An online camera brand needs a folding quadcopter camera drone for hikers and travellers, who film alone and carry it in a day bag. They unfold it by hand, fly in dry weather and land on rough ground. Units travel by courier, and returns eat the margin. So the camera must not come loose in the parcel, owners must change propellers without tools, and a propeller must not fit a motor that turns the wrong way.

We plan 100,000 a year, to sell at about US$650 with a ready-to-ship cost of US$230. The maker is a plastics moulder with an electronics assembly hall. It has no two-material moulding, and people at benches do the assembly with screwdrivers and small presses.

The pack is charged on the brand's existing charger for 15.4 V packs. Footage leaves by microSD card or by a USB-C cable whose plug body measures 12.35 × 6.5 mm.

| Need | Target or limit |
|---|---|
| Take-off mass | 900 g at most |
| Hovering power | 140 W at most |
| Hovering time | 24 min (0.4 h) |
| Peak thrust | 5.5 N per rotor |
| Folded, with propellers | inside 300 × 260 × 170 mm |
| Battery, for cabin baggage | under 100 Wh |
| Camera tilt | straight down to 20° up |
| Level horizon | while the aircraft banks 35° |
| Hard landing | 1.5 m/s, camera still works |
| Air temperature | up to 40 °C |

## Design

**1. Energy and propellers come first**

Hovering at 140 W for 0.4 h takes 56 Wh. Four 3.85 V cells in series match the 15.4 V charger, and 3.85 Ah gives 15.4 × 3.85 = 59 Wh. Whether the charger's contacts and cut-off voltage suit this pack has still to be asked of the brand.

Ideal hovering power is inversely proportional to propeller diameter. I choose 208 mm. A 150 mm propeller would fold more easily, but would need about 140 × 208/150 = 194 W and land after 18 minutes. The motors stand 301 mm apart in front, 322 mm behind and 232 mm lengthwise, which leaves 24 mm between front and rear blade tips.

**2. Two pairs of arms, two ways to fold**

If both pairs swung flat, they would want the same strip beside the body. Putting one outside the other adds a 34 mm motor pod per side, and the width grows from 232 to about 300 mm. So the front arms swing back 110° about upright axes, and the rear arms turn 170° down and forward about level, slanted axes, underneath the front ones. Each blade folds on its own rivet.

The front legs hang from the front arms and carry lights and antennas. A leg on a rear arm would swing up into the folded front arm, so the rear feet are posts fixed to the belly.

**3. Folds that hold themselves open**

A locking screw or lever can be forgotten. Each fold instead has a two-lobed face cam and a sprung follower that pull the arm to either end. With 100 N and a ramp of 1.8 mm per radian, the cam gives 100 × 1.8 = 0.18 N m without friction. With friction I estimate 0.27 N m to break out, still to be tested.

- Rear: thrust acts 94 mm from the fold's axis, so 5.5 × 0.094 = 0.52 N m presses the arm onto its open stop. The cam needn't resist it.
- Front: thrust acts nearly parallel to the axis. The motor's reaction, up to 0.095 N m at 9 A, tries to fold the arm. The motor's 5° cant gives back 5.5 × sin 5° × 0.125 = 0.06 N m, and the cam holds the rest. The arm also levers on its shim's rim, 9.4 mm from the centre, and pulls the spindle down with 5.5 × (125 − 9.4)/9.4 = 68 N. The spindle's flange lies on top of the frame's collar, so its screws don't carry this pull.

Spindles and followers come to 800,000 a year. Milling that many cams doesn't suit a US$230 product, so they are metal injection moulded in 420 steel and hardened. One follower serves all four folds.

**4. Rotors and propellers**

Each rotor is a direct-drive outrunner of 900 rpm per volt, which means 10.6 mN m per ampere. Near hovering, 2.4 N of thrust takes 3.8 A, or 40 mN m. If torque follows thrust, 5.5 N needs 92 mN m. A limit of 8 A would give 85 mN m and so only about 5.1 N, so motors and drivers are rated for peaks of 9 A, or 95 mN m. That leaves only 3 % on an assumption, so the thrust at 9 A must be measured. The pack then gives 4 × 9 + 1 = 37 A, which its cells and connector still bear. Two 683 bearings carry a hardened 3 mm shaft.

Propellers go on with a push and a 60° twist. The clockwise lugs are long and narrow, the others short and wide, and neither kind passes the other's keyhole.

**5. A camera that hangs softly, with a catch**

The order is yaw, roll, pitch. One motor type serves all three axes, which saves tooling and stock. Its rated 10 mN m would hold 80 g as far as 12 mm off an axis, so a roughly balanced camera leaves torque for steering. The links are die-cast aluminium A380. In a landing at 1.5 m/s, a yaw arm 2.5 to 3.4 mm thick would be at about its yield. Mine is 3.2 to 4.4 mm thick, and as bending strength grows with the square of thickness, it bears (3.2/2.5)² = 1.6 times as much and stays at about 60 % of yield.

Four hollow silicone dampers carry the gimbal at an estimated 25 Hz. Hovering at 6,000 rpm is 100 Hz, so about 1/(4² − 1) = 7 % of the shake passes. Dampers this soft can be pulled out by a hard landing or a courier. Two wings on the bracket therefore float in hooks bent from the nose carrier, free for 6 mm down, 0.6 mm up and 1.2 mm forward.

**6. Body, battery and heat**

The frame is glass-filled nylon, for the screws and fold loads; the top shell is PC-ABS. The two shrink differently, so two screw bosses locate the shell and the other five screws pass through lengthwise slots.

The pack is up to 59 mm wide and the tail tapers to about 53 mm, so it goes in from above rather than through the tail. Two rocker latches hold it. Two springs lift it with 23 N, against 3 N of weight and some 9 N of connector drag.

Dry-weather use allows open vents. A 30 mm fan blows through the body, and the video processor's 2 W go through a gap pad into a finned belly plate.

**7. Wires through the axes**

Arm wires run through the spindles' 3.6 mm bores, where they only twist. Gimbal wires run through hollow shafts and fill the liners to 41 % at most. Peak current is 4 × 9 + 1 = 37 A; cells and connector bear 38.5 and 40 A.

**Making**

- Frame, arms, legs, posts, hubs, blades: PA6-GF30, injection moulded, with draft and rounded inside corners. A blade's rear web stays at 0.92 mm so that it fills.
- Shells and battery case: PC-ABS, flame-retardant for the battery.
- Lenses: separate PC mouldings, bonded in, as we can't mould two materials together.
- Nose carrier: 5052 aluminium, stamped and bent in one progressive die.
- Gimbal links, heat plate: A380, die-cast; shaft holes in the links reamed.
- Motor bases, bells, gimbal hubs and shafts: turned.
- Dampers: silicone, pressed.
- Bought: stators, magnets, bearings, cells, cameras, fan, connectors, clips and screws.

**Assembly**

1. Build motors, fold cartridges, propellers, gimbal and battery on separate benches.
2. Screw posts and rear arms to the frame; set in the front arms, their cartridges, covers and legs.
3. Fit main board, fan and nose. Slide the gimbal forward into the hooks, then lift it to button in its dampers.
4. Fit the driver board, solder the arm wires and close the belly.
5. Plug in and screw down the top shell; add battery and propellers.

Propellers and battery change without tools. A new arm means opening the body and soldering.

**Check against the brief**

| Target | Verdict |
|---|---|
| 900 g | Missed: pieces add up to an estimated 1,020 g without wires |
| 140 W | Missed: 140 × (1,020/900)^1.5 ≈ 169 W |
| 24 min | Missed: 59/169 h ≈ 21 min |
| 5.5 N per rotor | To be tested: 2.4 × 95/40 = 5.7 N at 9 A, if torque follows thrust |
| Folded size | Met: about 261 × 232 × 149 mm, inside 300 × 260 × 170 mm |
| Under 100 Wh | Met: 59 Wh |
| Tilt | Met only from level to 10° nose down: the range is 90° down, 30° up. Nose up, straight down lies beyond 90°; further nose down, 20° up lies beyond 30°. So the pitch range must grow both ways, with room for its wires |
| 35° bank | Met: roll range ±45° |
| 1.5 m/s landing | Missed: the camera hangs on the yaw and roll shafts by adhesive. Both need metal stops, so that a cracked bond can't drop it. The shafts' 0.44 mm walls are too thin for a clip's groove, and wires turn close to the roll shaft's end, so stops, shafts and wires have to be worked out together, and the landing then tested |
| Parcel | Not shown: the hooks are open to the rear, where 6 − 1.2 = 4.8 mm of travel frees the wings and only the dampers hold the gimbal. It needs a rear stop, then drop tests |
| Rough ground | Not shown: the level camera has 57 mm below it, but 0.27/0.09 = 3 N rearward on a front foot folds its arm. A lock or a stronger cam has to be worked out |
| 40 °C | To be tested |
| USB-C, microSD | Met as drawn: openings 12.8 × 7 and 12.4 × 4.8 mm. The first leaves 0.2 mm a side round the 12.35 × 6.5 mm plug, so board and moulding tolerances must be added up |
| US$230 | Not costed; quotes are needed before tooling is ordered. Moulded cams, shared followers and one gimbal motor serve it |

The extra mass sits mostly in body, arms and steel cartridges, and is the first thing to cut. Together these must lose 120 g, the wires' weight and whatever the gimbal's stops, firmer front folds and 9 A drives add, which has to be worked out against fold and landing loads; at 900 g, power and time should come right too, but with so little to spare that both must be measured in flight. The front motors' 5° cant works against their reaction torque, so nearly all steering in yaw comes from the rear pair. Nothing is sealed beyond the bearing shields.

**Open points**

Not yet in the model that follows:

- Shaft stops: they hold up release, as a falling camera can hurt someone.
- Mass cut: it holds it up too, as the brief's limits stand.
- Rear stop for the gimbal: no parcel should leave without it.
- Wider pitch range and firmer front folds: both change moulds or dies, so they come before tooling is ordered.

design.py (build123d, millimetres) builds the pieces and their assembly, and ends with product, the parts list, where each made piece names the folder of its shop programs. Its other words: bodies: what moves as one, the first standing still; joins: how the copies of a body hold; joints: a tree, each at 0 in the pose drawn; stops: copies that meet at the end of a range; followers: pushed along until they touch; springs: their two ends; cables: drawn only; order: each copy with the way it comes from, and how far; show: about six seconds of the product at work; yearly: how many are made in a year; spec: the ratings, loads, sizes and flows of such a product; drives: what moves each axis; tools: tool points with their payload; balances: it walks, flies, swims or balances. Part 1 of 4:

FILE: design.py
"""Folding camera quadcopter: the nose points to -y, the aircraft's left side is +x."""

import math
from functools import cache

from build123d import *


SIDES = (1, -1)  # left, right
CUT = Mode.SUBTRACT
WALL, FLOOR = 1.2, 1.5  # body shells; the frame's belly
THIN = 1.2  # arms, legs, covers, battery case
COVE, RIB_COVE = 0.6, 0.4  # inside corners: half a wall between walls and at bosses, less at ribs
SHUT_OFF = 3.5  # lean of the edges along which a mould's halves shut on each other
SMALL_PILOT, SMALL_CLEAR, SMALL_BOSS = 1.3, 1.9, 3.8  # 1.6 mm tapping screw
LARGE_PILOT, LARGE_CLEAR, LARGE_BOSS = 1.6, 2.3, 4.4  # 2 mm tapping screw

# ---- Body
# y, crown height, then (x, z) of: crease, top corner, waist, widest line, corner under the shoulder, neck, bottom corner
BODY_ROWS = [
    (-88, 144.4, 34.5, 142.5, 45, 141, 46.3, 135, 46.5, 131, 45.3, 120.2, 33.4, 118.8, 30, 108.6),
    (-78, 147.2, 37.5, 144.8, 47, 142.6, 48.5, 135.5, 48.8, 131, 47.6, 119.6, 37, 117.5, 33.5, 103),
    (-70, 148.2, 38.5, 145.4, 47, 143, 48.8, 134.5, 49.2, 126.5, 48.2, 117, 37.6, 115, 34, 99),
    (-57, 148.6, 39, 145.6, 46.5, 143, 48.6, 130, 50.4, 115, 49.8, 111.3, 37.6, 110.4, 33.8, 92),
    (-44, 148.6, 39, 145.6, 46.2, 143, 48.2, 129, 51.5, 115, 50.9, 111.3, 37.4, 110.4, 33.3, 85.5),
    (-22, 148.6, 38.8, 145.6, 45.6, 143, 47.4, 129, 52.8, 115, 52.2, 111.3, 37.4, 110.4, 32.5, 75.5),
    (-6, 148.6, 38.6, 145.6, 45.2, 143, 47, 129, 52.8, 115, 52.2, 111.3, 37.4, 110.4, 32.3, 71),
    (20, 148.6, 38, 145.6, 44.6, 143, 46.4, 129, 51.8, 115, 51.2, 111.3, 37.4, 110.4, 32.3, 71),
    (44, 148.5, 36.5, 145.5, 43.6, 143, 45.4, 129, 49.3, 115, 48.7, 111.3, 37.4, 110.4, 32.3, 71),
    (54, 147.6, 34.5, 144.4, 41.6, 142, 43.6, 128.5, 46.4, 115, 45.8, 111.3, 37, 110.4, 32.3, 71),
    (68, 142.8, 30.5, 140, 37, 137.8, 39, 126.5, 40.6, 115, 40.1, 111.3, 35, 110.4, 31.3, 71),
    (88, 134.6, 27, 132.4, 34, 130.5, 35.9, 123, 37.2, 115, 36.7, 111.3, 31.8, 110.4, 28.4, 71),
    (106, 127.6, 22, 126, 29.4, 124.6, 31, 120, 32, 115, 31.5, 111.3, 26.8, 110.4, 23.6, 71),
    (119, 123.4, 17, 122.2, 23.6, 121.2, 24.9, 118.4, 25.6, 115, 25.1, 111.3, 20.4, 110.4, 17.5, 71),
]
NOSE_Y, TAIL_Y, BELLY_Z, SEAM_Z, LAND = -86, 117, 72, 115, 0.9
FASCIA_Z, FACE_Y = 118.6, -88.4  # seam under the fascia; its front
EYE_X, EYE_Z, EYE_D, EYE_RING, EYE_SEAT = 36.5, 132, 11.5, (9.3, 3.1), 84.6
CHIN_Y, CHIN_TOP = -93, 135.6
CHIN_ROOT, CHIN_FACE = [(24.5, 109.6, 3), (27, CHIN_TOP, 3)], [(19.5, 117.5, 2.5), (20.5, 134.2, 2.5)]  # their left halves
RECESS_HALF, RECESS_Y, RECESS_TOP, RECESS_RIB_X = 26.3, -84.6, 141.2, 16.5  # blind, above the chin
EYE_POD = (8.7, 0.6)  # radius and height of the swelling round each eye
VENT_Y, VENT_PITCH, VENT_COUNT, VENT_Z = -14, 9, 5, (117, 124)
SHELL_SCREWS = [(s * x, y, z) for s in SIDES for x, y, z in ((42, -68, 121), (41.6, -20, 115.5), (41.6, 36, 115.5))] + [(0, 109, 112)]
SHELL_SEAT, SHELL_BOSS = 1.6, 6.3  # frame under each of these screw heads, and its boss
SHELL_LOCATORS, SHELL_PLAY = SHELL_SCREWS[2:6:3], 0.4  # the pair beside the battery's connector sits in pockets and locates the shell
SHELL_SLOT, SHELL_WELL = (2, 2.6), 4  # ISO 273 coarse; the other five are slotted lengthwise, as the two mouldings shrink differently
BULKHEAD_Y, BAY_TOP = -22.4, 109
GIMBAL_BAY = [(24.4, -95), (24.4, -68, 4), (30, -56, 4), (30, -39, 4), (25.6, -33, 2), (25.6, BULKHEAD_Y, COVE)]  # its left half
FAN, FAN_DEPTH, FAN_HOLES, FAN_Y, FAN_Z = 30, 7, (2.4, 24), -20.3, 94
BELLY_WINDOW = (22.5, 7, 80)  # half width, front, rear
HEAT_SCREWS = [(s * x, y) for s in SIDES for x, y in ((26, 16), (26, 44), (15, 85))]
HEAT_PLATE, HEAT_FIN = 1.4, 3
DOWN_EYES, CHIP_Y = (24, 72), 42
RANGE_X, RANGE_Y, RANGE_H, RANGE_GAP, RANGE_PANE = -4, 62, 1.6, 0.3, 1  # a VL53L1X under the main board, the air under it and its window's pane
CARRIER_Z, CARRIER_T, CARRIER_FRONT = 111.5, 1.2, -79.7
CARRIER_SCREWS = [(s * x, y) for s in SIDES for x, y in ((27, -72), (24, -25.2))]
FASCIA_SCREW = (16, 126)

# ---- Boards, all
MAIN_Z, MAIN_T = 78, 1.2
MAIN_OUTLINE = [(-31, 0, 2), (31, 0, 2), (31, 60, 2), (22, 60, 1.5), (22, 88, 2), (-22, 88, 2), (-22, 60, 1.5), (-31, 60, 2)]
MAIN_SCREWS = [(s * 27, y) for s in SIDES for y in (4.5, 55.5)]
USB_Y, CARD_Y, IMU_AT = 22, 38, (0, 32)
MAIN_PLUGS = {"power": (5, 83), "satellite": (-13, 83), "fan": (-26.5, 12), "inertial": (-14, 32)}
VISION_PLUG = (17, 6)
GIMBAL_PLUGS_X, GIMBAL_PLUGS_Y = (-16.8, -5.8, 5.2, 16.4), 12  # mouths of the yaw, roll, pitch and camera sockets, underneath, where the heat plate uncovers them
MOTOR_PLUG_H, CAMERA_PLUG = 3, (10.4, 2.4, 1.2)  # the camera's micro-coax plug passes lengthwise through the hollow shafts
COAX_PLUGS, COAX_PLUG_H = [(-24.5, 47.5), (-24.5, 40)], 1.25  # U.FL
FLEX_PLUG, LEAD_PLUG_H = (2, 4.4), 2.4  # height and reach to the mouth; where the wires enter an upright plug
DRIVER_Z, DRIVER_T = 100, 1.6
DRIVER_OUTLINE = [(-32, -10, 2), (32, -10, 2), (32, 60, 2), (29.5, 70, 2), (-29.5, 70, 2), (-32, 60, 2)]
DRIVER_SCREWS = [(s * 26, y) for s in SIDES for y in (-6, 66)]
PHASE_X, PHASE_Y, PHASE_PITCH, PEAK_AMPS = 29.5, (12, 48), 9, 9  # wire pads of the front and rear motors, and each one's current
LAMP_PADS, DRIVER_PLUG, SAT_PLUG = [(20.5, -7), (18, -7)], (0, 64.5), (8, 76)
SAT_Z, SAT_T, SAT_HALF, SAT_Y = 116, 1, 20, (62, 104)
SAT_SCREWS = [(s * 16.5, y) for s in SIDES for y in (65.5, 100.5)]
PATCH, PATCH_Y, BUTTON_Y, BUTTON_SEAT, SWITCH_H = 25, 80, 99, 124.8, 3
LIGHT_BOARD, LIGHT_PADS = (12, 13, 0.8), [(-4, 1.5), (4, 1.5)]
HALL_D, HALL_FLAT, HALL_BORE, HALL_T, HALL_WIRE = 19.3, 8.85, 6, 0.8, 1.6
HALL_PADS = [(7.5 * math.cos(math.radians(a)), 7.5 * math.sin(math.radians(a))) for a in (-165, -148, -131, -114, -66, -49, -32)]  # for its seven wires
CAMERA_BOARD, CAMERA_PLUG_X = (16, 0.8), 6.5
PACK_BOARD, PACK_BOARD_Y = (48, 25, 1.2), 34.7
CELL_PADS = [(0, 11.8), (-21, 21.5), (-18, 21.5), (-15, 21.5), (20.2, 9.2)]  # from the lowest cell's minus to the highest cell's plus
THERMISTOR_PADS = [(0.6, 22.6), (2.8, 22.6)]

# ---- Battery
PANEL_Y, PANEL_HALF, PANEL_R, PANEL_GAP = (-70, 48), (29.3, 27.4), 5, 0.4
WELL_Z, CASE_Z, CASE_TOP = 115.8, 116.4, 143.6  # the case's front stands on two pads; its rear can be pressed down, so that the teeth click in
CASE_RAKE, GUIDE_X, REST_Y = 4, 17, -63  # the raked rear wall lets the pack tilt 4 degrees without wedging
GATE_ROOM = 0.25  # the lid's rear edge stands back by so much for its gate's vestige
CELL, CELL_Y, TAB_X = (50, 98, 6.4), -18.45, 12  # 2.7 mm stay free under the lid's edges, a tenth of the stack, for swelling
HOLDER_Y, HOLDER_HALF, THERMISTOR = (32.4, 33.4), 25.6, (4, 18, 0.5)
PLUG, PLUG_Y = (22, 6), 38.6
BLADES_X, BLADE_HOLE, STRAP_HOLE, SOCKET_H = [k * 3.2 for k in (-2.5, -1.5, -0.5, 0.5, 1.5, 2.5)], 1.5, 2.2, 9
EJECT_AT, EJECT_SPRING = (12, 22), (7.6, 0.7, 11)  # on the resultant of the pack's weight and the connector's drag; outside, wire, fitted length
LATCH_PIVOT, LATCH_Z, LATCH_SWING = (34.5, 29), (115.15, 123), 6.5  # the latches are rockers
LATCH_BAR, LATCH_ARM, LATCH_STOP_Y = (29.7, 32.3), (34.6, 37.4), 13
TOOTH_Y, TOOTH_TIP, LEDGE_Z, CATCH_X = (-4, 10), 26.3, 119.5, 26.15  # a little behind the middle of the pack's side
KEY_Y, KEY_TOP = (49, 65), 128  # a latch's button, 16 x 13
KEY_TAPER = 0.8  # its ends lean like those of its notch
LATCH_SPRING, LATCH_SPRING_AT = (4.5, 0.55, 5.95), (40, 117.5)
LATCH_SCREWS, LATCH_PLATE_Z, LATCH_PLATE_T = [LATCH_PIVOT, (37.6, 12)], 115.1, 0.8

# ---- Folds
FRONT_HINGE, FRONT_SWEEP, FRONT_REACH, FRONT_FOLD = (48, -44), 35, 125, 110
REAR_HINGE, REAR_SWEEP, REAR_REACH, REAR_FOLD = (50, 81, 83), 17.5, 116.5, 170
REAR_SLANT = (90 - REAR_SWEEP) / 2  # of the rear fold's axis, forward of sideways
EAR_R, EAR_Z, NECK_D, BODY_HALF = 13.2, 109.3, 15.4, 61
SHOULDER_TOP, SHOULDER_KNEE, SHOULDER_SLOPE = 118.5, 40.4, 0.93
SPINDLE_D, SPINDLE_HOLE, SPINDLE_BORE, CAM_D = 6, 6.2, 3.6, 11
CAM_SLOPE, CAM_RISE = 1.8, 2.75  # mm a radian, from valley to crest; cam, follower and washer are packed with molybdenum grease
SOCKET_D, SOCKET_FLOOR, SOCKET_SLOT = 11.5, 1.5, (2.9, 6.55, 0.4)  # width, reach and corner radius of its two slots, at the mouth
FOLLOWER_D, FOLLOWER_T, RIB_H, RIB_R = 11.1, 2.2, 2.8, 0.8
FOLLOWER_FLAT = 5.2  # the gate stands on this flat, so that its vestige clears the socket
FOLLOWER_EAR = (2.5, 6.35, 0.3)  # the ears key it so closely that its ribs stay on the ramps when a rear arm is at its stop
HINGE_SPRING, REAR_SPRING = (10.4, 1.6, 11), (10.4, 1.6, 13.5)  # 100 N when open: a fold holds 0.27 N m and pulls home with 0.08 to 0.14
WASHER, CLIP_T, CLIP_GROOVE, PIN_END = (6.2, 11, 0.4), 0.7, 5, 1.4  # for DIN 6799 clips of size 5
SHIM, SHIM_GAP = (15.6, 18.8, 0.9), 4.2
FOLD_SLEEVE, LEAD_SLEEVE, SHAFT_LINER = (3.2, 3.55, 24.2), (2.6, 3.15, 3), (2.85, 3.05, 12.8)  # bore, outside, length
FLANGE_Z, FLANGE_T, FLANGE_SCREW, FRONT_COLLAR = 116.3, 1.5, (-6, 12.3), 1.5
REAR_COLLAR, TANG_Z, TANG_HOLES = 3.6, (2.2, 4), [(-5.8, 6.3), (5.8, 6.3), (17.7, 14.8)]  # the third lies 23 mm out along the arm
HOUSING_NOSE, HOUSING_BARREL, HOUSING_RAIL, HOUSING_SCREW = (9.45, 4.6), 15.6, (3.9, 6.2, 12), (7.4, -9)  # half width and length of its nose; width, height and reach of its rails
STOP_HALF, FRONT_STOP_R, REAR_STOP_R = 12, 9.3, 7.6  # half angle and reach of the stop lugs

# ---- Arms: station, half width, top
FRONT_BEAM = [(0, 6.6, 108.3), (13.6, 6.6, 108.3), (14, 7.1, 108.3), (83, 7.1, 101.3), (89, 7.1, 98.8), (98, 7.1, 93), (104, 7.1, 91.4), (116, 7.1, 90.6)]
FRONT_BELLY = [(-14, 101), (-1.5, 88.6), (12.6, 88.6), (15, 85), (95, 77.8), (98, 74.5), (145, 74.5)]
FRONT_POD, FRONT_SEAT, FRONT_CANT = (15.2, 32, 17), 92, 5  # a pod: its radius, the length of its tail and the tail's flare
FRONT_RIB_X, FRONT_RIB_FOOT, FRONT_RIB_T = range(27, 94, 11), [(20, 91.8), (34, 91.8), (100, 85.1)], 0.8  # diagonal ribs against twist; the wires pass under them
ROOT_R = 9.4  # the root is a drum that holds the cartridge
REAR_BEAM = [(19, 5.9, 98.7), (24.1, 5.9, 98.7), (24.3, 6.6, 99.4), (84, 6.6, 99), (90, 6.6, 97.2), (108, 6.6, 95)]
REAR_BELLY = [(-20, 74), (23, 74), (26, 74.8), (86, 79), (93, 81.2), (104, 80), (140, 80)]
REAR_POD, REAR_SEAT, REAR_CANT, REAR_SEAM = (16.8, 23, 33), 95, 6, 23.7
POD_PLATE, COVER_SCREW_X = 2, (21, 29)
REAR_POD_SCREW = (106.5, 7.5)
LEG_SCREWS, LEG_LUG_T = [(-11, 1.5), (11.8, 1.5)], 1.5
LEG_GUSSETS, GUSSET_T, GUSSET_FOOT, GUSSET_TIP = (-7.45, 8.95), 1.5, 65, 11.6  # behind the leg's head
# height, centre, half width, front; from the front motor's axis
LEG_ROWS = [(-1, -12.4, 6.2, -19.7), (6, -10.9, 6.3, -19.2), (24, -7, 6.3, -17.4), (48, -2, 6.4, -15.1), (56, -0.4, 7.3, -14.6), (64, 0.7, 8.9, -14.5), (72, 1, 9.6, -14.6), (82, 1, 9.6, -15)]
LEG_SPLIT, LEG_COVER_T, LEG_STEP, LEG_FIN, LEG_HEAD = -3.5, 2, 53.5, 2.8, 80.6
LAMP_AT, LAMP_D, LAMP_SEAT, BROW_R, BROW_Y = (2.4, 68.6), 9, -12.6, (6.2, 8.8), -12.4
LIGHT_X, LIGHT_Y = 1.55, -9  # the light board's middle and face
LEG_KNEE, LEG_LEAN = 73, 6.5  # below this height a leg leans forward
LEG_COVER_SCREWS = [(-10.2, 9), (-0.2, 57)]
POST_AT, POST_HEADING, POST_DEPTH = (27, 105), -17, 8
POST_SCREWS, POST_TOE = [(0, -3), (10.5, -3)], -10  # its seat reaches as far before the screws as behind them
POST_OUTLINE = [(-4, 73), (-4, 64, 3), (46.5, 33, 9), (52.5, 0, 2.5), (63, 0, 2.5), (58, 38, 14), (16, 70, 2), (16, 73)]

# ---- Rotors
BEARING, GIMBAL_BEARING, BEARING_SEAT = (3, 7, 3), (4, 7, 2.5), 6.99  # 683 and MR74, with wide radial clearance; the outer rings are pressed in
JOURNAL_PLAY = 0.02  # the shafts slide into the inner rings and are bonded there under preload
MOTOR_PCD, MOTOR_WIRE_R, BASE_D, BASE_T, TUBE_D, TUBE_TOP = 16, 9, 22.6, 3, 9, 11.5  # cooling air passes between the foot and the bell's rim
STATOR_D, STATOR_Z, MAGNET_Z = 22, (5, 11), (4.2, 11.8)
BELL_D, BELL_BORE, BELL_Z, BELL_PLATE = (28.4, 27.4), 25.6, (1.5, 15), 2.5
MOUNT_SCREW_R, BELL_VENT_R, BELL_VENT_D, BELL_VENTS = 9.5, 8.6, 4, range(30, 360, 60)
MOUNT_TOP, MOUNT_T, POST_D, POST_BORE, LUG_T, LUG_ANGLES, BAYONET_TURN = 17.3, 1, 9.8, 7.6, 1.6, (90, 210, 330), 60
LUGS = {True: (2.8, 7), False: (3.8, 6.3)}  # width and reach, clockwise and anticlockwise: neither passes the other's keyhole
HUB_Z, BLADE_T, CAP_Z, CAP_T, HUB_TOP, TOWER = (17.95, 20.3), 2.9, 23.4, 1.7, 26.2, (14.6, 17)
PIVOT_R, EYE_R, PIVOT_EAR_R = 12.5, 3.8, 4.4
EYE_FLAT = 3.4  # the gate stands on this flat, so that its vestige clears the hub
PILOT_SLEEVE, PILOT_Z = (3.06, 5.2), (17.2, 23.7)  # the cap's sleeve on the motor's ground shaft centres the propeller and limits its tilt to 0.7 degrees
RIVET_D, RIVET_TAIL, RIVET_WELL = 3, 2, (3.8, 0.7)
PUSH_SPRING, DETENT_H = (7.2, 0.7, 7.4), 0.5  # the bayonet's spring, and the step that the hub is pressed down over
BLADE_WEB, TRAILING_WEDGE, TRAILING_EDGE, SHANK_EDGE = 0.92, 1.2, 0.4, 2.2  # the rear of a blade keeps the least wall that fills, and then tapers to a land
BLADE_HEADING = (66, 128.5)  # of the front and rear hubs, from their arms
# from the pivot: leading edge y, z; trailing edge y, z; thickness
BLADE_ROWS = [
    (1.8, -3.1, 0, 3.1, 0, 2.6), (6, -3.5, 0.2, 4.8, -0.4, 2.5), (12, -5.5, 0.8, 10.5, -2.8, 2.2), (20, -6.3, 1.5, 19.5, -7, 2), (27, -6.2, 1.8, 23.6, -8.8, 1.9),
    (45, -5.2, 2.1, 21, -5.2, 1.6), (65, -3.8, 2.2, 17.2, -2.4, 1.3), (82, -2, 2.2, 13, -0.4, 1.1), (88, -0.4, 2, 10, 0.4, 1), (91.5, 2.2, 1.7, 5.4, 1.3, 1),
]

# ---- Gimbal
YAW_Y, YAW_Z, CAMERA_Y, CAMERA_Z, ROLL_BACK, PITCH_X = -60, 110.4, -65, 71.5, 28.4, -24.5
HUB_D, HUB_FLAT, HUB_FLANGE, HUB_LENGTH, SEAT_D, SEAT_LIP = 19.4, 8.9, 1.5, 8, 19.5, 2.5  # the flat clocks hub and Hall board in their seat
CUP_D, CUP_RIM, CUP_STEP, CUP_FLOOR, CUP_BACK = 22.6, 2.9, 7.4, 8.6, 10.4
SENSOR_MAGNET, SHAFT_HEAD, SHAFT_BORE, IDLER_SHANK, HUB_WIRE = (7, 1), (5, 0.7), 3.1, 6.6, (7, 2)
SENSOR_LIFT = 1.4  # a gimbal shaft's tall head holds the magnet off the bearing's steel and just past the Hall sensors, so that its field crosses them
HOUSING_D, PITCH_RING, IDLER_RING, IDLER_BEARING, IDLER_SEAT = 28, (-27.5, -22), (16, 22), 16.1, 24
BARREL_D, BARREL_Y, LENS_D, LENS_FRONT = (25.6, 28.4), (-15.5, 8), 14, -18
BRACKET_Z, GUARD_Y, GUARD_SCREW = (103.3, 104.7), (-83.2, -81.7), (16.5, 102)
YAW_STOP, ROLL_STOP = (12.2, 14, 40), (1.5, 12.1, 15)  # radii and half angle; half width, bottom and top above the axis
DAMPERS, DAMPER_NECK, DAMPER_BORE = [(s * x, y) for s in SIDES for x, y in ((17, -72), (19, -38))], 4.5, 3.2
DAMPER_BALL, DAMPER_WALL, DAMPER_HEAD = (10, 3.8), 0.7, (5.8, 1.6)  # diameter and profile radius of the hollow ball; diameter and height of its nose
WING_Y, WING_T = -58, 2.4  # the bracket's two wings, near the line of the gimbal's weight
WING_X, WING_Z = (20, 25.6, 29.4), (105.3, 107.7, 110.3)  # a wing's knee, neck and tip; the tip's bottom and top, and the root's top
WING_DROP, WING_RISE, WING_SWAY = 6, 0.6, 1.2  # their free way in the carrier's hooks, down, up and forward: a usual landing stays on the dampers
HOOK_X, HOOK_SHANK, HOOK_TOE, HOOK_REACH, HOOK_RELIEF = 28, 4, 2.8, 6, 2  # outer face, widths of shank and toe, depth of the throat, notch beside the bend


# ---------------------------------------------------------------- Construction helpers
def sin(a):
    return math.sin(math.radians(a))


def cos(a):
    return math.cos(math.radians(a))


def tan(a):
    return math.tan(math.radians(a))


ALONG_X = Plane((0, 0, 0), x_dir=(0, 1, 0), z_dir=(1, 0, 0))  # outline in (y, z), height x
FORWARD = Plane.XZ  # outline in (x, z), height -y


def corners(points):
    """Each corner of a closed outline with the directions in and out and its radius."""
    spots = [Vector(p[0], p[1]) for p in points]
    for k, p in enumerate(points):
        here = spots[k]
        yield here, (here - spots[k - 1]).normalized(), (spots[(k + 1) % len(spots)] - here).normalized(), p[2] if len(p) > 2 else 0


def inset(points, by):
    """The outline moved inward, its corner radii with it."""
    turn = math.copysign(1, sum(a[0] * b[1] - a[1] * b[0] for a, b in zip(points, [*points[1:], points[0]])))
    moved = []
    for here, a, b, r in corners(points):
        spot = here + Vector(-a.Y - b.Y, a.X + b.X) * (turn * by / (1 + a.dot(b)))
        moved.append((spot.X, spot.Y, max(r - by * turn * math.copysign(1, a.cross(b).Z), 0.2) if r else 0))
    return moved


def outline(points, z=0.0):
    """A closed wire through (x, y) or (x, y, corner radius)."""
    bends, up = [], Vector(0, 0, z)
    for here, a, b, r in corners(points):
        half = a.get_angle(b) / 2
        back = r * tan(half)
        middle = here + (b - a).normalized() * (r / cos(half) - r) + up if back > 1e-6 else None
        bends.append((here - a * back + up, middle, here + b * back + up))
    edges = []
    for (start, middle, end), following in zip(bends, [*bends[1:], bends[0]]):
        if middle is not None:
            edges.append(Edge.make_three_point_arc(start, middle, end))
        if (following[0] - end).length > 1e-6:
            edges.append(Edge.make_line(end, following[0]))
    return Wire(edges)


def oblong(x0, x1, y0, y1, r=0):
    return [(x0, y0, r), (x1, y0, r), (x1, y1, r), (x0, y1, r)]


def both_sides(points):
    """An outline from its +x half."""
    return [*points, *((-p[0], *p[1:]) for p in reversed(points) if p[0])]


def prism(points, z0, z1, draft=0.0, at=Plane.XY):
    """The outline at z0, drawn to z1 and narrowing on the way by the draft angle."""
    with BuildPart(mode=Mode.PRIVATE) as feature:
        if draft:
            loft([Face(outline(points, z0)), Face(outline(inset(points, abs(z1 - z0) * tan(draft)), z1))], ruled=True)
        else:
            extrude(Face(outline(points, z0)), z1 - z0, (0, 0, 1))
    return feature.solid().transform_shape(at.reverse_transform)


def block(x0, x1, y0, y1, z0, z1):
    return Solid.make_box(abs(x1 - x0), abs(y1 - y0), abs(z1 - z0), Plane((min(x0, x1), min(y0, y1), min(z0, z1))))


def peg(x, y, z0, z1, d, draft=0.0, at=Plane.XY):
    """A boss, pin or hole of diameter d at z0 that narrows toward z1 by the draft angle."""
    base = Plane(at.from_local_coords((x, y, z0)), x_dir=at.x_dir, z_dir=at.z_dir * math.copysign(1, z1 - z0))
    length = abs(z1 - z0)
    return Solid.make_cone(d / 2, d / 2 - length * tan(draft), length, base) if draft else Solid.make_cylinder(d / 2, length, base)


def tied(x, y, z0, z1, d, heading, draft=-1.0, at=Plane.XY):
    """A boss that runs on into the wall which lies at that heading."""
    plan = [(-d / 2, -d / 2, d / 2 - 0.05), (d + 2, -d / 2), (d + 2, d / 2), (-d / 2, d / 2, d / 2 - 0.05)]
    return prism(plan, z0, z1, draft, Plane(at.location * Pos(x, y) * Rot(0, 0, heading)))


def turned(profile, at=Plane.XY):
    """A profile of (r, z) or (r, z, corner radius), revolved about the plane's normal."""
    with BuildPart(mode=Mode.PRIVATE) as feature:
        revolve(Face(outline(profile)).rotate(Axis.X, 90), Axis.Z)
    return feature.solid().transform_shape(at.reverse_transform)


def sector(r, start, end, z0, z1, at=Plane.XY, draft=0.0):
    """A slice of a cylinder between two angles."""
    fan = [(0, 0), *((2 * r * cos(a), 2 * r * sin(a)) for a in (start + (end - start) * k / 3 for k in range(4)))]
    return peg(0, 0, z0, z1, 2 * r, draft, at) & prism(fan, z0, z1, draft, at)


def inside_corners(shape, where=lambda middle: True):
    """The edges along which two faces meet in a sharp inside corner, chosen by where their middle lies."""
    first, found = {}, []
    for face in shape.faces():
        for edge in face.edges():
            other = first.setdefault(edge, face)
            if other is not face and where(middle := edge @ 0.5):
                a, b = face.normal_at(middle), other.normal_at(middle)
                if a.get_angle(b) > 55 and a.cross(b).dot(edge % 0.5) < 0:
                    found.append(edge)
    return found


def around(spots, reach):
    """Chooses what lies within reach of these places in plan, or of their twins on the other side."""
    return lambda p: any(math.hypot(abs(p.X) - abs(x), p.Y - y) < reach for x, y, *_ in spots)


def rounded_end(solid, toward, radius):
    """The solid with the rim of its end face rounded."""
    return solid.fillet(radius, solid.faces().sort_by(Axis((0, 0, 0), toward))[-1].edges())


def eared(d, ear, z0, z1, draft, turn=0):
    """A peg with two opposite ears, or the hole for it."""
    width, reach, r = ear
    return peg(0, 0, z0, z1, d, draft).fuse(prism(oblong(-reach, reach, -width / 2, width / 2, r), z0, z1, draft, Plane(Rot(0, 0, turn))))


def paired(solid):
    """A feature of the left side and its twin on the right."""
    return [solid, solid.mirror(Plane.YZ)]


def between(rows, x):
    """The row at x, on curves that pass through the given rows and never overshoot them."""
    rates = [[(v - u) / (b[0] - a[0]) for u, v in zip(a, b)] for a, b in zip(rows, rows[1:])]
    slopes = [rates[0], *([2 * p * q / (p + q) if p * q > 0 else 0 for p, q in zip(a, b)] for a, b in zip(rates, rates[1:])), rates[-1]]
    k = min(max(sum(r[0] <= x for r in rows) - 1, 0), len(rows) - 2)
    h = rows[k + 1][0] - rows[k][0]
    t = (x - rows[k][0]) / h
    return [(1 + 2 * t) * (1 - t) ** 2 * a + t * (1 - t) ** 2 * h * p + t * t * (3 - 2 * t) * b + t * t * (t - 1) * h * q for a, b, p, q in zip(rows[k], rows[k + 1], slopes[k], slopes[k + 1])]


def evenly(rows, count):
    return [between(rows, rows[0][0] + (rows[-1][0] - rows[0][0]) * k / (count - 1)) for k in range(count)]


def level(line, x):
    """The height of a polyline at x."""
    a, b = next((a, b) for a, b in zip(line, line[1:]) if x <= b[0])
    return a[1] + (b[1] - a[1]) * (x - a[0]) / (b[0] - a[0])


def ring(inside, outside, height):
    with BuildPart() as part:
        with BuildSketch():
            Circle(outside / 2)
            Circle(inside / 2, mode=CUT)
        extrude(amount=height)
    return part.part


def revolved(profile):
    """A round piece from its half section (r, z)."""
    with BuildPart() as part:
        with BuildSketch(Plane.XZ):
            add(Face(outline(profile)))
        revolve(axis=Axis.Z)
    return part.part


def plate(points, thickness, *drillings):
    """A flat piece with its holes; each drilling is (diameter, places)."""
    with BuildPart() as part:
        with BuildSketch():
            add(Face(outline(points)))
            for d, places in drillings:
                with Locations(*places):
                    Circle(d / 2, mode=CUT)
        extrude(amount=thickness)
    return part.part


# ---------------------------------------------------------------- Where the axes lie
def front_arm_at(s):
    """x runs along the arm from its fold; z is the height above the floor."""
    return Pos(s * FRONT_HINGE[0], FRONT_HINGE[1]) * Rot(0, 0, 90 - s * (90 + FRONT_SWEEP))


def rear_arm_at(s):
    return Pos(s * REAR_HINGE[0], REAR_HINGE[1]) * Rot(0, 0, 90 - s * (90 - REAR_SWEEP))


def rear_fold_at(s):
    """z runs outward along the fold's axis from the frame's joint face; y is up."""
    return Plane((s * REAR_HINGE[0], *REAR_HINGE[1:]), x_dir=(sin(REAR_SLANT), s * cos(REAR_SLANT), 0), z_dir=(s * cos(REAR_SLANT), -sin(REAR_SLANT), 0))


def front_seat(s=1):
    return Pos(FRONT_REACH, 0, FRONT_SEAT) * Rot(s * FRONT_CANT, 0, 0)


def rear_seat(s=1):
    return Pos(REAR_REACH, 0, REAR_SEAT) * Rot(0, 0, -s * REAR_SWEEP) * Rot(0, REAR_CANT, 0) * Rot(0, 0, s * REAR_SWEEP)


def leg_at(s):
    return Pos(s * (FRONT_HINGE[0] + FRONT_REACH * cos(FRONT_SWEEP)), FRONT_HINGE[1] - FRONT_REACH * sin(FRONT_SWEEP))


def leg_rim(z):
    """The y of a leg's open back."""
    return LEG_SPLIT - (LEG_KNEE - z) * tan(LEG_LEAN)


LEG_BACK = Plane((0, leg_rim(0), 0), x_dir=(1, 0, 0), z_dir=(0, -cos(LEG_LEAN), sin(LEG_LEAN)))  # y runs up the rim


def post_at(s):
    return Pos(s * POST_AT[0], POST_AT[1]) * Rot(0, 0, 90 - s * (90 - POST_HEADING))


def cam_lift(fold):
    """How far the follower's ribs stand off the cam's valleys when the arm is open."""
    return CAM_SLOPE * math.radians(90 - fold / 2) + RIB_R * (math.hypot(1, CAM_SLOPE / (SPINDLE_D / 2 + 0.15)) - 1)


def spring_depth(fold, spring):
    """From the cam's valleys to the spring's seat."""
    return cam_lift(fold) + RIB_H + FOLLOWER_T + spring[2]


FRONT_CAM_Z = FLANGE_Z - FRONT_COLLAR
FRONT_RIBS, REAR_RIBS = 90 - FRONT_FOLD / 2 + FRONT_SWEEP, 90 - REAR_FOLD / 2  # the followers stand on the cams' crests at half fold
FRONT_DEPTH, REAR_DEPTH = spring_depth(FRONT_FOLD, HINGE_SPRING), spring_depth(REAR_FOLD, REAR_SPRING)
FRONT_FLOOR_Z, REAR_FLOOR = FRONT_CAM_Z - FRONT_DEPTH - WASHER[2] - CLIP_T - 0.15, -REAR_COLLAR - REAR_DEPTH
# A front cartridge's first clip holds its spring; the second, under the socket's floor, only keeps the arm on
FRONT_GROOVES, REAR_GROOVE = (-FRONT_DEPTH - WASHER[2], FRONT_FLOOR_Z - FRONT_CAM_Z - SOCKET_FLOOR - 0.03), -REAR_DEPTH - SOCKET_FLOOR - WASHER[2]
HOUSING_SCREWS = [tuple(rear_fold_at(s).from_local_coords((k * HOUSING_SCREW[0], 0, HOUSING_SCREW[1])))[:2] for s in SIDES for k in SIDES]
FRONT_LUG = 180 - FRONT_FOLD / 2 + FRONT_SWEEP  # on the open arm
FLANGE_SCREWS = [(s * (FRONT_HINGE[0] + FLANGE_SCREW[0]), FRONT_HINGE[1] + k * FLANGE_SCREW[1]) for s in SIDES for k in SIDES]


# ---------------------------------------------------------------- Body
def body_section(row, wall):
    """The body's outline across y: a crown, rounded top corners, a sloping shoulder, a land at the seam and the narrower belly."""
    y, top, *rest = row
    crease, corner, waist, widest, under, neck, bottom = zip(rest[::2], rest[1::2])
    half = [(0, top), crease, corner, waist, (widest[0], widest[1] + LAND), (widest[0], widest[1] - LAND), under, neck, bottom]
    apex, crease, corner, waist, above, below, under, neck, bottom = [Vector(p[0], y, p[1]) for p in inset(both_sides(half), wall * 1.06)[:9]]
    toward = lambda a, b, length: a + (b - a).normalized() * length
    fall = (below - under).length
    bends = [
        (corner + (crease - corner) * 0.85, corner, corner + (waist - corner) * 0.7),
        (waist + (corner - waist) * 0.2, waist, waist + (above - waist) * 0.4),
        (under + (below - under) * 0.85, under, toward(under, neck, fall * 0.8)),
        (toward(neck, under, 0.8), neck, toward(neck, bottom, 0.8)),
        (toward(bottom, neck, 4.5 - wall * 0.7), bottom, bottom - Vector(4.5 - wall * 0.7, 0, 0)),
    ]
    runs = [(crease, bends[0][0]), bends[0], (bends[0][2], bends[1][0]), bends[1], (bends[1][2], above), (above, below), (below, bends[2][0]), bends[2], (bends[2][2], bends[3][0]), bends[3], (bends[3][2], bends[4][0]), bends[4]]
    across = lambda p: Vector(-p.X, p.Y, p.Z)
    crown = (across(crease), Vector(0, y, 2 * apex.Z - crease.Z), crease)
    runs = [crown, *runs, (bends[4][2], across(bends[4][2])), *([across(p) for p in reversed(run)] for run in reversed(runs))]
    return Wire([Edge.make_bezier(*run) for run in runs])


@cache
def skin(wall=0.0):
    """The lofted body; with a wall, the room inside it."""
    return Solid.make_loft([body_section(row, wall) for row in evenly(BODY_ROWS, 36)])


def ear(wall):
    """The fairing over a front fold."""
    floor = EAR_Z + wall * 1.35
    profile = [(0, floor), (EAR_R - wall - 0.4, floor, COVE * wall / WALL), (EAR_R - wall, SEAM_Z + LAND - wall * 0.4), (1, SEAM_Z + 13.4 - wall * 1.45), (0, SEAM_Z + 13.4 - wall * 1.45)]
    return turned(profile, Plane((*FRONT_HINGE, 0), x_dir=(-1, 0, 0), z_dir=(0, 0, 1)))


def shoulder(wall):
    """The wedge that carries a rear fold: its face is square to the fold's axis and its top slopes outward."""
    on_face = lambda u: tuple(rear_fold_at(1).from_local_coords((u, 0, -0.2)))[:2]
    plan = inset([(*on_face(-40), 0), (*on_face(24), 4), (17, 113.5, 0), (17, 52, 0)], wall)
    top, knee = SHOULDER_TOP - wall, SHOULDER_KNEE - wall * 0.4
    side = [(0, 60), (0, top), (knee, top, 6 - wall), (knee + 35, top - 35 * SHOULDER_SLOPE), (knee + 35, 60)]
    return prism(plan, SHOULDER_TOP + 0.5, 68, 1) & prism(side, -40, -125, at=FORWARD)


@cache
def hull(wall=0.0):
    """Skin, ears and shoulders as one body, with a flat belly and a raked tail."""
    end = TAIL_Y - wall * 1.03
    nose = [(NOSE_Y - 1, 160), (NOSE_Y - 1, FASCIA_Z), (NOSE_Y + wall, FASCIA_Z)] if wall else [(NOSE_Y, 160), (NOSE_Y, FASCIA_Z)]
    floor = BELLY_Z + FLOOR * wall / WALL
    side = [*nose, (NOSE_Y + wall + 2, floor), (end - 7, floor, 3.5 - wall), (end, SEAM_Z - LAND), (end, SEAM_Z + LAND), (end - 12, 160)]
    return skin(wall).fuse(*paired(ear(wall)), *paired(shoulder(wall))) & prism(side, wall - BODY_HALF, BODY_HALF - wall, at=ALONG_X)


@cache
def below_seam(shift=0.0):
    """All that lies under the seam between top shell and frame: it rises at the nose and drops over the rear shoulders."""
    nose = [Vector(-120, r[0], r[9] + shift) for r in (between(BODY_ROWS, y) for y in range(-78, -55, 2))]
    rest = [nose[-1], Vector(-120, 160, SEAM_Z + shift), Vector(-120, 160, 30), Vector(-120, -130, 30), Vector(-120, -130, nose[0].Z), nose[0]]
    side = Wire([Edge.make_spline(nose, [(0, 1, 0), (0, 1, 0)]), *(Edge.make_line(a, b) for a, b in zip(rest, rest[1:]))])
    knee = SHOULDER_KNEE + 0.8
    drop = prism([(knee, SEAM_Z + shift), (knee + 30, SEAM_Z + shift - 30 * SHOULDER_SLOPE), (130, SEAM_Z + shift - 30 * SHOULDER_SLOPE), (130, 130), (knee, 130)], -68.5, -170, at=FORWARD)
    return Solid.extrude(Face(side), (240, 0, 0)).cut(*paired(drop))


@cache
def body_wall():
    return hull() - hull(WALL)


def panel():
    """The battery's outline from above."""
    return both_sides([(half, y, PANEL_R) for half, y in zip(PANEL_HALF, PANEL_Y)])


def well(wall=0.0):
    """The battery's well; with a wall, its outside."""
    return rounded_end(prism(inset(panel(), -PANEL_GAP - wall), 150, WELL_Z - wall, 1), (0, 0, -1), COVE + wall)


def vents():
    """The left shoulder's five slanted air outlets."""
    low, high = VENT_Z
    return [prism([(y - 2.5, low, 0.6), (y + 0.5, low, 0.6), (y + 5.5, high, 0.6), (y + 2.5, high, 0.6)], 44.8, 75, -0.5, ALONG_X) for y in (VENT_Y + k * VENT_PITCH for k in range(VENT_COUNT))]


def latch_notches():
    """Ways for the left latch's button and tooth, open from below; the tooth bears on its notch's roof."""
    return [prism(oblong(36, 52, KEY_Y[0] + KEY_TAPER - 0.45, KEY_Y[1] - KEY_TAPER + 1.15), KEY_TOP + 0.25, 110, -SHUT_OFF), prism(oblong(TOOTH_TIP - 0.2, 29.6, TOOTH_Y[0] - 1.2, TOOTH_Y[1] + 0.3), LATCH_Z[1] + 0.1, 110, -SHUT_OFF)]


def eject_pockets():
    """For the two springs that lift the battery off its connector."""
    return paired(peg(*EJECT_AT, CASE_Z - EJECT_SPRING[2], WELL_Z + 0.2, EJECT_SPRING[0] + 0.2, -0.5))


def button_hole():
    return peg(0, BUTTON_Y, BUTTON_SEAT - 0.1, 140, 6.4, -1)


@cache
def make_top_shell():
    with BuildPart() as part:
        hung = [peg(x, y, z, 150, SMALL_BOSS, -0.5) for x, y, z in SHELL_SCREWS]
        hung += [peg(x, y, SAT_Z + SAT_T, 150, SMALL_BOSS, -0.5) for x, y in SAT_SCREWS]
        hung += [boss for spot in LATCH_SCREWS for boss in paired(peg(*spot, LATCH_PLATE_Z, 150, SMALL_BOSS, -0.5))]
        hung += [peg(0, BUTTON_Y, BUTTON_SEAT, 150, 9.2, -1), well(WALL)]
        add(hull() - hull(WALL).cut(*hung) - below_seam().cut(*hung))
        add(paired(peg(*EJECT_AT, WELL_Z - 0.5, CASE_Z - EJECT_SPRING[2] - THIN, EJECT_SPRING[0] + 2.5, 0.5)))
        # Coves round the well, along the rear shoulders and at the bosses under the roof
        fillet(inside_corners(part.part, lambda p: abs(p.X) < PANEL_HALF[0] + WALL and p.Y < SAT_Y[0]), COVE)
        fillet(inside_corners(part.part, lambda p: abs(p.X) > PANEL_HALF[0] and p.Y > KEY_Y[1] and p.Z > SHOULDER_TOP - 0.5), COVE)
        fillet(inside_corners(part.part, around([*SAT_SCREWS, LATCH_PIVOT, SHELL_SCREWS[0]], SMALL_BOSS)), COVE)
        # Each latch rocks on a boss, under a rib that ties the boss to the well, and rests against a second rib
        ribs = [prism(oblong(28.6, LATCH_PIVOT[0], LATCH_PIVOT[1] - 0.45, LATCH_PIVOT[1] + 0.45), LATCH_Z[1] + 0.15, 145.9, -0.5)]
        ribs += [prism(oblong(28, LATCH_BAR[0] - 0.02, LATCH_STOP_Y - 0.5, LATCH_STOP_Y + 0.5), LATCH_Z[0], 145.9, -0.5)]
        add([twin for rib in ribs for twin in paired(rib)])
        fillet(inside_corners(part.part, around([(PANEL_HALF[0], LATCH_PIVOT[1])], 1)), RIB_COVE)
        add(well(), mode=CUT)
        add(paired(peg(GUIDE_X, REST_Y, CASE_Z, WELL_Z - 0.1, 3, -10)))
        add([*eject_pockets(), button_hole()], mode=CUT)
        add(prism(oblong(-PLUG[0] / 2 - 0.4, PLUG[0] / 2 + 0.4, PLUG_Y - PLUG[1] / 2 - 0.4, PLUG_Y + PLUG[1] / 2 + 0.4, 0.5), 112, 118), mode=CUT)
        add([v for cutter in vents() + latch_notches() for v in paired(cutter)], mode=CUT)
        pilots = [*SHELL_SCREWS, *((x, y, SAT_Z + SAT_T) for x, y in SAT_SCREWS), *((s * x, y, LATCH_PLATE_Z) for s in SIDES for x, y in LATCH_SCREWS)]
        add([peg(x, y, z - 0.5, z + 5.8, SMALL_PILOT) for x, y, z in pilots], mode=CUT)
    return part.part


def gimbal_bay():
    """The opening under the nose."""
    return prism(both_sides(GIMBAL_BAY), BAY_TOP, 66, -1)


def grille():
    """Slots of the bulkhead in front of the fan."""
    return [prism(oblong(x - 1.1, x + 1.1, BULKHEAD_Y - 2, BULKHEAD_Y + 2.2), 82, 113, -0.5) for x in (k * 4.4 for k in range(-3, 4))]


def front_fold_hole():
    """The hole for the left front arm's neck and the track of its stop lug."""
    hinge, start = Plane((*FRONT_HINGE, 0)), 180 - FRONT_FOLD / 2 - STOP_HALF
    return [peg(0, 0, EAR_Z - 0.5, 118, NECK_D + 0.3, -0.8, hinge), sector(FRONT_STOP_R + 0.3, start, 360 - start, EAR_Z - 0.5, 118, hinge, -0.7)]


def rear_arch():
    """The opening for the nose of the left rear fold's housing."""
    half = HOUSING_NOSE[0] + 0.12
    return prism([(-half - 0.3, -13), (half + 0.3, -13), (half - 0.1, half, half - 0.2), (-half + 0.1, half, half - 0.2)], 1, -2.5, at=Plane(rear_fold_at(1).location * Rot(2, 0, 0)))


def ports():
    """Openings in the left side: 12.8 x 7 for a USB-C plug's body (12.35 x 6.5), and room for a fingernail at the microSD card."""
    top = MAIN_Z + MAIN_T
    return [prism(oblong(USB_Y - 6.4, USB_Y + 6.4, top - 1.9, top + 5.1, 2), 31.2, 75, -0.5, ALONG_X), prism(oblong(CARD_Y - 6.2, CARD_Y + 6.2, top - 1.2, top + 3.6, 1), 31.2, 75, -0.5, ALONG_X)]


def underside_cores():
    """What is cored from below: screw wells, the cores of the tall bosses, the heat plate's pilots and the rear folds' arches."""
    cores = [peg(x, y, z - SHELL_SEAT, 108 if x else 70, SHELL_WELL, -0.6) for x, y, z in SHELL_SCREWS]
    cores += [peg(x, y, DRIVER_Z - 7.5, 70, 2.2, -0.6) for x, y in DRIVER_SCREWS]
    return cores + [peg(x, y, 70, BELLY_Z + 5.6, SMALL_PILOT) for x, y in HEAT_SCREWS] + paired(rear_arch())


REAR_BELLY_AT = Plane((*REAR_HINGE[:2], BELLY_Z), x_dir=rear_fold_at(1).x_dir, z_dir=(0, 0, 1))  # y runs inward along the left fold's axis

@cache
def make_frame():
    hinge = Plane((*FRONT_HINGE, 0))
    with BuildPart() as part:
        add(body_wall() & below_seam())
        fillet(inside_corners(part.part, lambda p: p.Y > 0 and p.Z < EAR_Z), COVE)  # the rear shoulders' floors and the tail's corners
        # Bulkhead, fan guides and bosses stand on the floor and the shoulders
        standing = [prism(oblong(-38, 38, BULKHEAD_Y - 0.1, BULKHEAD_Y + 1.3), CARRIER_Z, 70, -0.9)]
        standing += paired(prism([(FAN / 2 + 0.4, -21.5), (FAN / 2 + 1.5, -21.5), (FAN / 2 + 1.5, -11.8), (12.5, -11.8), (12.5, -12.9), (FAN / 2 + 0.4, -12.9)], 100, 70, -0.5))
        standing += paired(prism(oblong(8, 9.2, -21, -14), FAN_Z - FAN / 2, 70, -1))
        standing += [peg(x, y, z + ((x, y, z) in SHELL_LOCATORS), 70 if not x else 108, SHELL_BOSS, -0.5) for x, y, z in SHELL_SCREWS]
        standing += [peg(x, y, DRIVER_Z, 70, LARGE_BOSS, -0.6) for x, y in DRIVER_SCREWS]
        standing += [peg(x, y, MAIN_Z, 70, LARGE_BOSS, -1) for x, y in MAIN_SCREWS]
        standing += [peg(x, y, BELLY_Z + 5, 70, SMALL_BOSS, -1) for x, y in HEAT_SCREWS]
        standing += [peg(x, y, CARRIER_Z, 98, SMALL_BOSS, -1) for x, y in CARRIER_SCREWS if y < YAW_Y]
        # A collar carries each front spindle's flange and is the fold's stop; two ribs take the arm's moment down the side wall
        standing += paired(peg(0, 0, FLANGE_Z, EAR_Z + 1, NECK_D + 3.6, -0.5, hinge))
        standing += [rib for x, y in FLANGE_SCREWS[:2] for rib in paired(prism(oblong(31.2, x, y - 0.9, y + 0.9), FLANGE_Z, 70, -0.5))]
        standing += paired(prism(oblong(-6, 17, POST_TOE, 5, 3), BELLY_Z + FLOOR + 1, 70, -2, Plane(post_at(1))))
        standing += [stop for k in SIDES for stop in paired(prism(oblong(k * HOUSING_SCREW[0] - 1.5, k * HOUSING_SCREW[0] + 1.5, HOUSING_RAIL[2] + 0.1, HOUSING_RAIL[2] + 1.3), 2.5, 0.5, -1, REAR_BELLY_AT))]  # the rear cartridges slide in up to these
        room = hull(WALL / 2)
        add([piece & room for piece in standing])
        # Coves at the bosses, the collars, the bulkhead, the ribs and the fan's guides
        fillet(inside_corners(part.part, around(DRIVER_SCREWS + MAIN_SCREWS + HEAT_SCREWS + CARRIER_SCREWS[:1], LARGE_BOSS * 0.7)), COVE)
        fillet(inside_corners(part.part, around(SHELL_SCREWS[:2], SHELL_BOSS * 0.6)), COVE)
        fillet(inside_corners(part.part, around([FRONT_HINGE], NECK_D / 2 + 2)), COVE)
        fillet(inside_corners(part.part, lambda p: abs(p.Y - BULKHEAD_Y) < 3 and abs(p.X) > FAN / 2 + 1), COVE)
        fillet(inside_corners(part.part, around([(34.5, y) for _, y in FLANGE_SCREWS], 1.6)), RIB_COVE)
        by_fan = lambda p: abs(p.X) < FAN / 2 + 0.5 and BULKHEAD_Y < p.Y < FAN_Y + FAN_DEPTH + 0.3
        fillet(inside_corners(part.part, lambda p: by_fan(p) and (p.Z < FAN_Z - FAN / 2 - 0.5 or abs(p.X) > FAN / 2)), RIB_COVE)
        fillet(inside_corners(part.part, lambda p: FAN / 2 + 1 < abs(p.X) < FAN / 2 + 3 and FAN_Y + 1 < p.Y < 0), RIB_COVE)
        add([peg(x, y, FLANGE_Z, EAR_Z + 1.3, LARGE_BOSS, -1) for x, y in FLANGE_SCREWS])
        add(gimbal_bay(), mode=CUT)
        add([prism(oblong(x - 2, x + 2, y - 2, BULKHEAD_Y + 0.7, 1), CARRIER_Z, CARRIER_Z - 6.6, 1) for x, y in CARRIER_SCREWS if y > YAW_Y])
        add(grille(), mode=CUT)
        add(prism(oblong(-BELLY_WINDOW[0], BELLY_WINDOW[0], *BELLY_WINDOW[1:], 3), 70, 75), mode=CUT)
        add([c for cutter in front_fold_hole() for c in paired(cutter)] + ports(), mode=CUT)
        add(underside_cores(), mode=CUT)
        width, length = SHELL_SLOT
        holes = [peg(x, y, z - 3, z + 0.5, width).fuse(peg(x, y, z, z + 2, SMALL_BOSS + SHELL_PLAY, -3)) for x, y, z in SHELL_LOCATORS]
        holes += [prism(oblong(x - width / 2, x + width / 2, y - length / 2, y + length / 2, width / 2), z - 3, z + 0.5) for x, y, z in SHELL_SCREWS if (x, y, z) not in SHELL_LOCATORS]
        holes += [peg(x, y, DRIVER_Z + 1, DRIVER_Z - 5.5, LARGE_PILOT) for x, y in DRIVER_SCREWS]
        holes += [peg(x, y, MAIN_Z + 1, BELLY_Z - 1, LARGE_PILOT) for x, y in MAIN_SCREWS]
        holes += [peg(x, y, CARRIER_Z + 1, CARRIER_Z - 5.4, SMALL_PILOT) for x, y in CARRIER_SCREWS]
        holes += [peg(x, y, FLANGE_Z + 1, FLANGE_Z - 5.1, LARGE_PILOT) for x, y in FLANGE_SCREWS]
        holes += [peg(x, y, 70, BELLY_Z + FLOOR + 0.5, LARGE_CLEAR) for x, y in HOUSING_SCREWS]
        seat = [(0, 70), (LARGE_CLEAR / 2, 70), (LARGE_CLEAR / 2, BELLY_Z + FLOOR), (LARGE_BOSS / 2, BELLY_Z + FLOOR), (LARGE_BOSS / 2, 76), (0, 76)]
        holes += [hole for spot in POST_SCREWS for hole in paired(turned(seat, Plane(post_at(1) * Pos(*spot))))]
        add(holes, mode=CUT)
    return part.part


def fascia_body(wall=0.0):
    """The nose's face with the chin on it; with a wall, the room behind it."""
    back = NOSE_Y + bool(wall)
    sections = [body_section([y, *between(BODY_ROWS, NOSE_Y)[1:]], wall + by) for y, by in ((back, 0), (FACE_Y + wall, 1.1 - wall * 0.6))]
    face = Solid.make_loft(sections, ruled=True) & block(-60, 60, -100, -80, FASCIA_Z + wall, 160)
    rims = [outline(inset(both_sides(half), wall * by), -y) for half, y, by in ((CHIN_ROOT, NOSE_Y + 0.2 * bool(wall), 1), (CHIN_ROOT, NOSE_Y - 0.7 + wall * 0.4, 1.05), (CHIN_FACE, CHIN_Y + wall, 0.7))]
    return face.fuse(Solid.make_loft(rims, ruled=True).transform_shape(FORWARD.reverse_transform))


def recess(wall=0.0):
    return prism(inset(oblong(-RECESS_HALF, RECESS_HALF, CHIN_TOP + 0.3, RECESS_TOP, 1), -wall), -RECESS_Y - wall, -FACE_Y + (6 if not wall else -0.6), -2, FORWARD)


def eye_seat():
    """For the left window and its ring."""
    return turned([(0, 82), (4.2, 82), (4.25, EYE_SEAT), (EYE_D / 2 + 0.04, EYE_SEAT), (EYE_D / 2 + 0.08, 87.2), (7.5, 89.3), (0, 89.3)], FORWARD.shift_origin((EYE_X, 0, EYE_Z)))


@cache
def make_nose_fascia():
    with BuildPart() as part:
        add(fascia_body() - fascia_body(WALL))
        fillet(inside_corners(part.part, lambda p: p.Y < CHIN_Y + 2 * WALL), COVE)
        add(recess(1))
        add(paired(peg(EYE_X, EYE_Z, -FACE_Y - 0.5, -NOSE_Y - 2.6, EYE_D + 3.6, 1, FORWARD)))
        add(paired(peg(*FASCIA_SCREW, -CARRIER_FRONT, -CHIN_Y - 0.6, SMALL_BOSS, -0.7, FORWARD)))
        fillet(inside_corners(part.part, lambda p: abs(p.Z - EYE_Z) < 0.1 and abs(p.X) > RECESS_HALF or p.Y < CHIN_Y + 2 * WALL), RIB_COVE)
        radius, height = EYE_POD
        add(paired(turned([(0, 88), (radius, 88), (radius, -FACE_Y), (radius - 0.7, height - FACE_Y, 0.6), (0, height - FACE_Y)], FORWARD.shift_origin((EYE_X, 0, EYE_Z)))))
        add(recess(), mode=CUT)
        add(paired(prism(oblong(RECESS_RIB_X - 0.5, RECESS_RIB_X + 0.5, CHIN_TOP, RECESS_TOP + 0.3), -RECESS_Y - 0.1, 0.4 - RECESS_Y, 5, FORWARD)))
        add(paired(eye_seat()) + paired(peg(*FASCIA_SCREW, -CARRIER_FRONT - 1, -CHIN_Y - WALL - 0.1, SMALL_PILOT + 0.05, 0.5, FORWARD)), mode=CUT)
    return part.part


def make_eye_ring():
    """The bright ring round a vision camera's window."""
    bore, length = EYE_RING
    return revolved([(bore / 2, 0), (EYE_D / 2, 0), (EYE_D / 2, length - 0.4), (EYE_D / 2 - 0.4, length), (bore / 2, length)])


CARRIER_WEB, CARRIER_BEAM = 22, (41.5, 126.5, 137.5)  # half width at the bend; half width, bottom and top of the camera beam
HOOK_ROOT, HOOK_TOP, THROAT_Y = HOOK_X - 2 * CARRIER_T, CARRIER_Z - CARRIER_T, WING_Y - WING_T / 2 - WING_SWAY
HOOK_Y, THROAT_Z = (THROAT_Y - HOOK_SHANK, THROAT_Y + HOOK_REACH), (WING_Z[0] - WING_DROP, WING_Z[1] + WING_RISE)
HOOK_THROAT = [(HOOK_Y[1], THROAT_Z[0], 0.6), (THROAT_Y, THROAT_Z[0], 0.8), (THROAT_Y, THROAT_Z[1], 0.8), (HOOK_Y[1], THROAT_Z[1], 0.6)]
HOOK_OUTLINE = [(HOOK_Y[0], HOOK_TOP), (HOOK_Y[0], THROAT_Z[0] - HOOK_TOE, 4.5), (HOOK_Y[1], THROAT_Z[0] - HOOK_TOE, 1.5), *HOOK_THROAT, (HOOK_Y[1], HOOK_TOP)]
NOTCH_X, NOTCH_Y = HOOK_ROOT - HOOK_RELIEF / 2, (HOOK_Y[0] - HOOK_RELIEF, HOOK_Y[1] + HOOK_RELIEF)
CARRIER_LOBE = [(CARRIER_WEB, CARRIER_FRONT + 2 * CARRIER_T), (CARRIER_WEB, -75.2, 0.7), (30.2, -75.2, 2), (30.2, NOTCH_Y[0], 2), (NOTCH_X, NOTCH_Y[0], 0.95), (NOTCH_X, HOOK_Y[0], 0.95)]
CARRIER_RAIL = [(NOTCH_X, HOOK_Y[1], 0.95), (NOTCH_X, NOTCH_Y[1], 0.95), (27.2, NOTCH_Y[1], 1), (27.2, -22, 2)]
CARRIER_PLAN = both_sides([*CARRIER_LOBE, *((HOOK_ROOT, y) for y in HOOK_Y), *CARRIER_RAIL])
CARRIER_UPRIGHT = both_sides([(CARRIER_WEB, CARRIER_Z + 2 * CARRIER_T), (CARRIER_WEB, CARRIER_BEAM[1], 2), (CARRIER_BEAM[0], CARRIER_BEAM[1], 2.5), (CARRIER_BEAM[0], CARRIER_BEAM[2], 2.5)])
CARRIER_WINDOW = 28.4
EYE_HOLE = both_sides([(3.1, -3.1, 0.8), (3.1, 3.1, 3.05)])  # square below, so that a camera can't turn in it


def make_nose_carrier():
    """One stiff pressing carries both vision cameras, the fascia and the gimbal's dampers.
    Its two hooks, open to the rear, catch the gimbal before a hard landing pulls it off the dampers or a knock pinches its wires."""
    bend = Plane((0, CARRIER_FRONT + 2 * CARRIER_T, CARRIER_Z + 2 * CARRIER_T), x_dir=(0, 1, 0), z_dir=(1, 0, 0))
    with BuildPart() as part:
        with BuildSketch(Plane.XY.offset(CARRIER_Z)):
            add(Face(outline(CARRIER_PLAN)))
            with Locations((0, YAW_Y)):
                Circle(CARRIER_WINDOW / 2, mode=CUT)
            with Locations(*DAMPERS):
                Circle(DAMPER_NECK / 2, mode=CUT)
            with Locations(*CARRIER_SCREWS):
                Circle(SMALL_CLEAR / 2, mode=CUT)
        extrude(amount=CARRIER_T)
        with BuildSketch(FORWARD.offset(-CARRIER_FRONT - CARRIER_T)):
            add(Face(outline(CARRIER_UPRIGHT)))
            with Locations(*((s * EYE_X, EYE_Z) for s in SIDES)):
                add(Face(outline(EYE_HOLE)), mode=CUT)
            with Locations(*((s * FASCIA_SCREW[0], FASCIA_SCREW[1]) for s in SIDES)):
                Circle(SMALL_CLEAR / 2, mode=CUT)
        extrude(amount=CARRIER_T)
        add(sector(2 * CARRIER_T, 180, 270, -CARRIER_WEB, CARRIER_WEB, bend) - peg(0, 0, -30, 30, 2 * CARRIER_T, 0, bend))
        knee = Plane((HOOK_ROOT, 0, HOOK_TOP), x_dir=(0, 0, 1), z_dir=(0, 1, 0))
        add(paired(sector(2 * CARRIER_T, 0, 90, *HOOK_Y, knee) - peg(0, 0, *NOTCH_Y, 2 * CARRIER_T, 0, knee)))
        add(paired(prism(HOOK_OUTLINE, HOOK_X - CARRIER_T, HOOK_X, at=ALONG_X)))
    return part.part


HEAT_OUTLINE = both_sides([(29, 2, 5), (29, 62, 8), (23, 89, 5)])
RANGE_WINDOW, RANGE_TOP = oblong(RANGE_X - 6, RANGE_X + 6, RANGE_Y - 4, RANGE_Y + 4, 3.5), MAIN_Z - RANGE_H - RANGE_GAP
VIDEO_MODULE, CHIP, CHIP_T, GAP_PAD_T = 24, 15, 2.4, 1.1
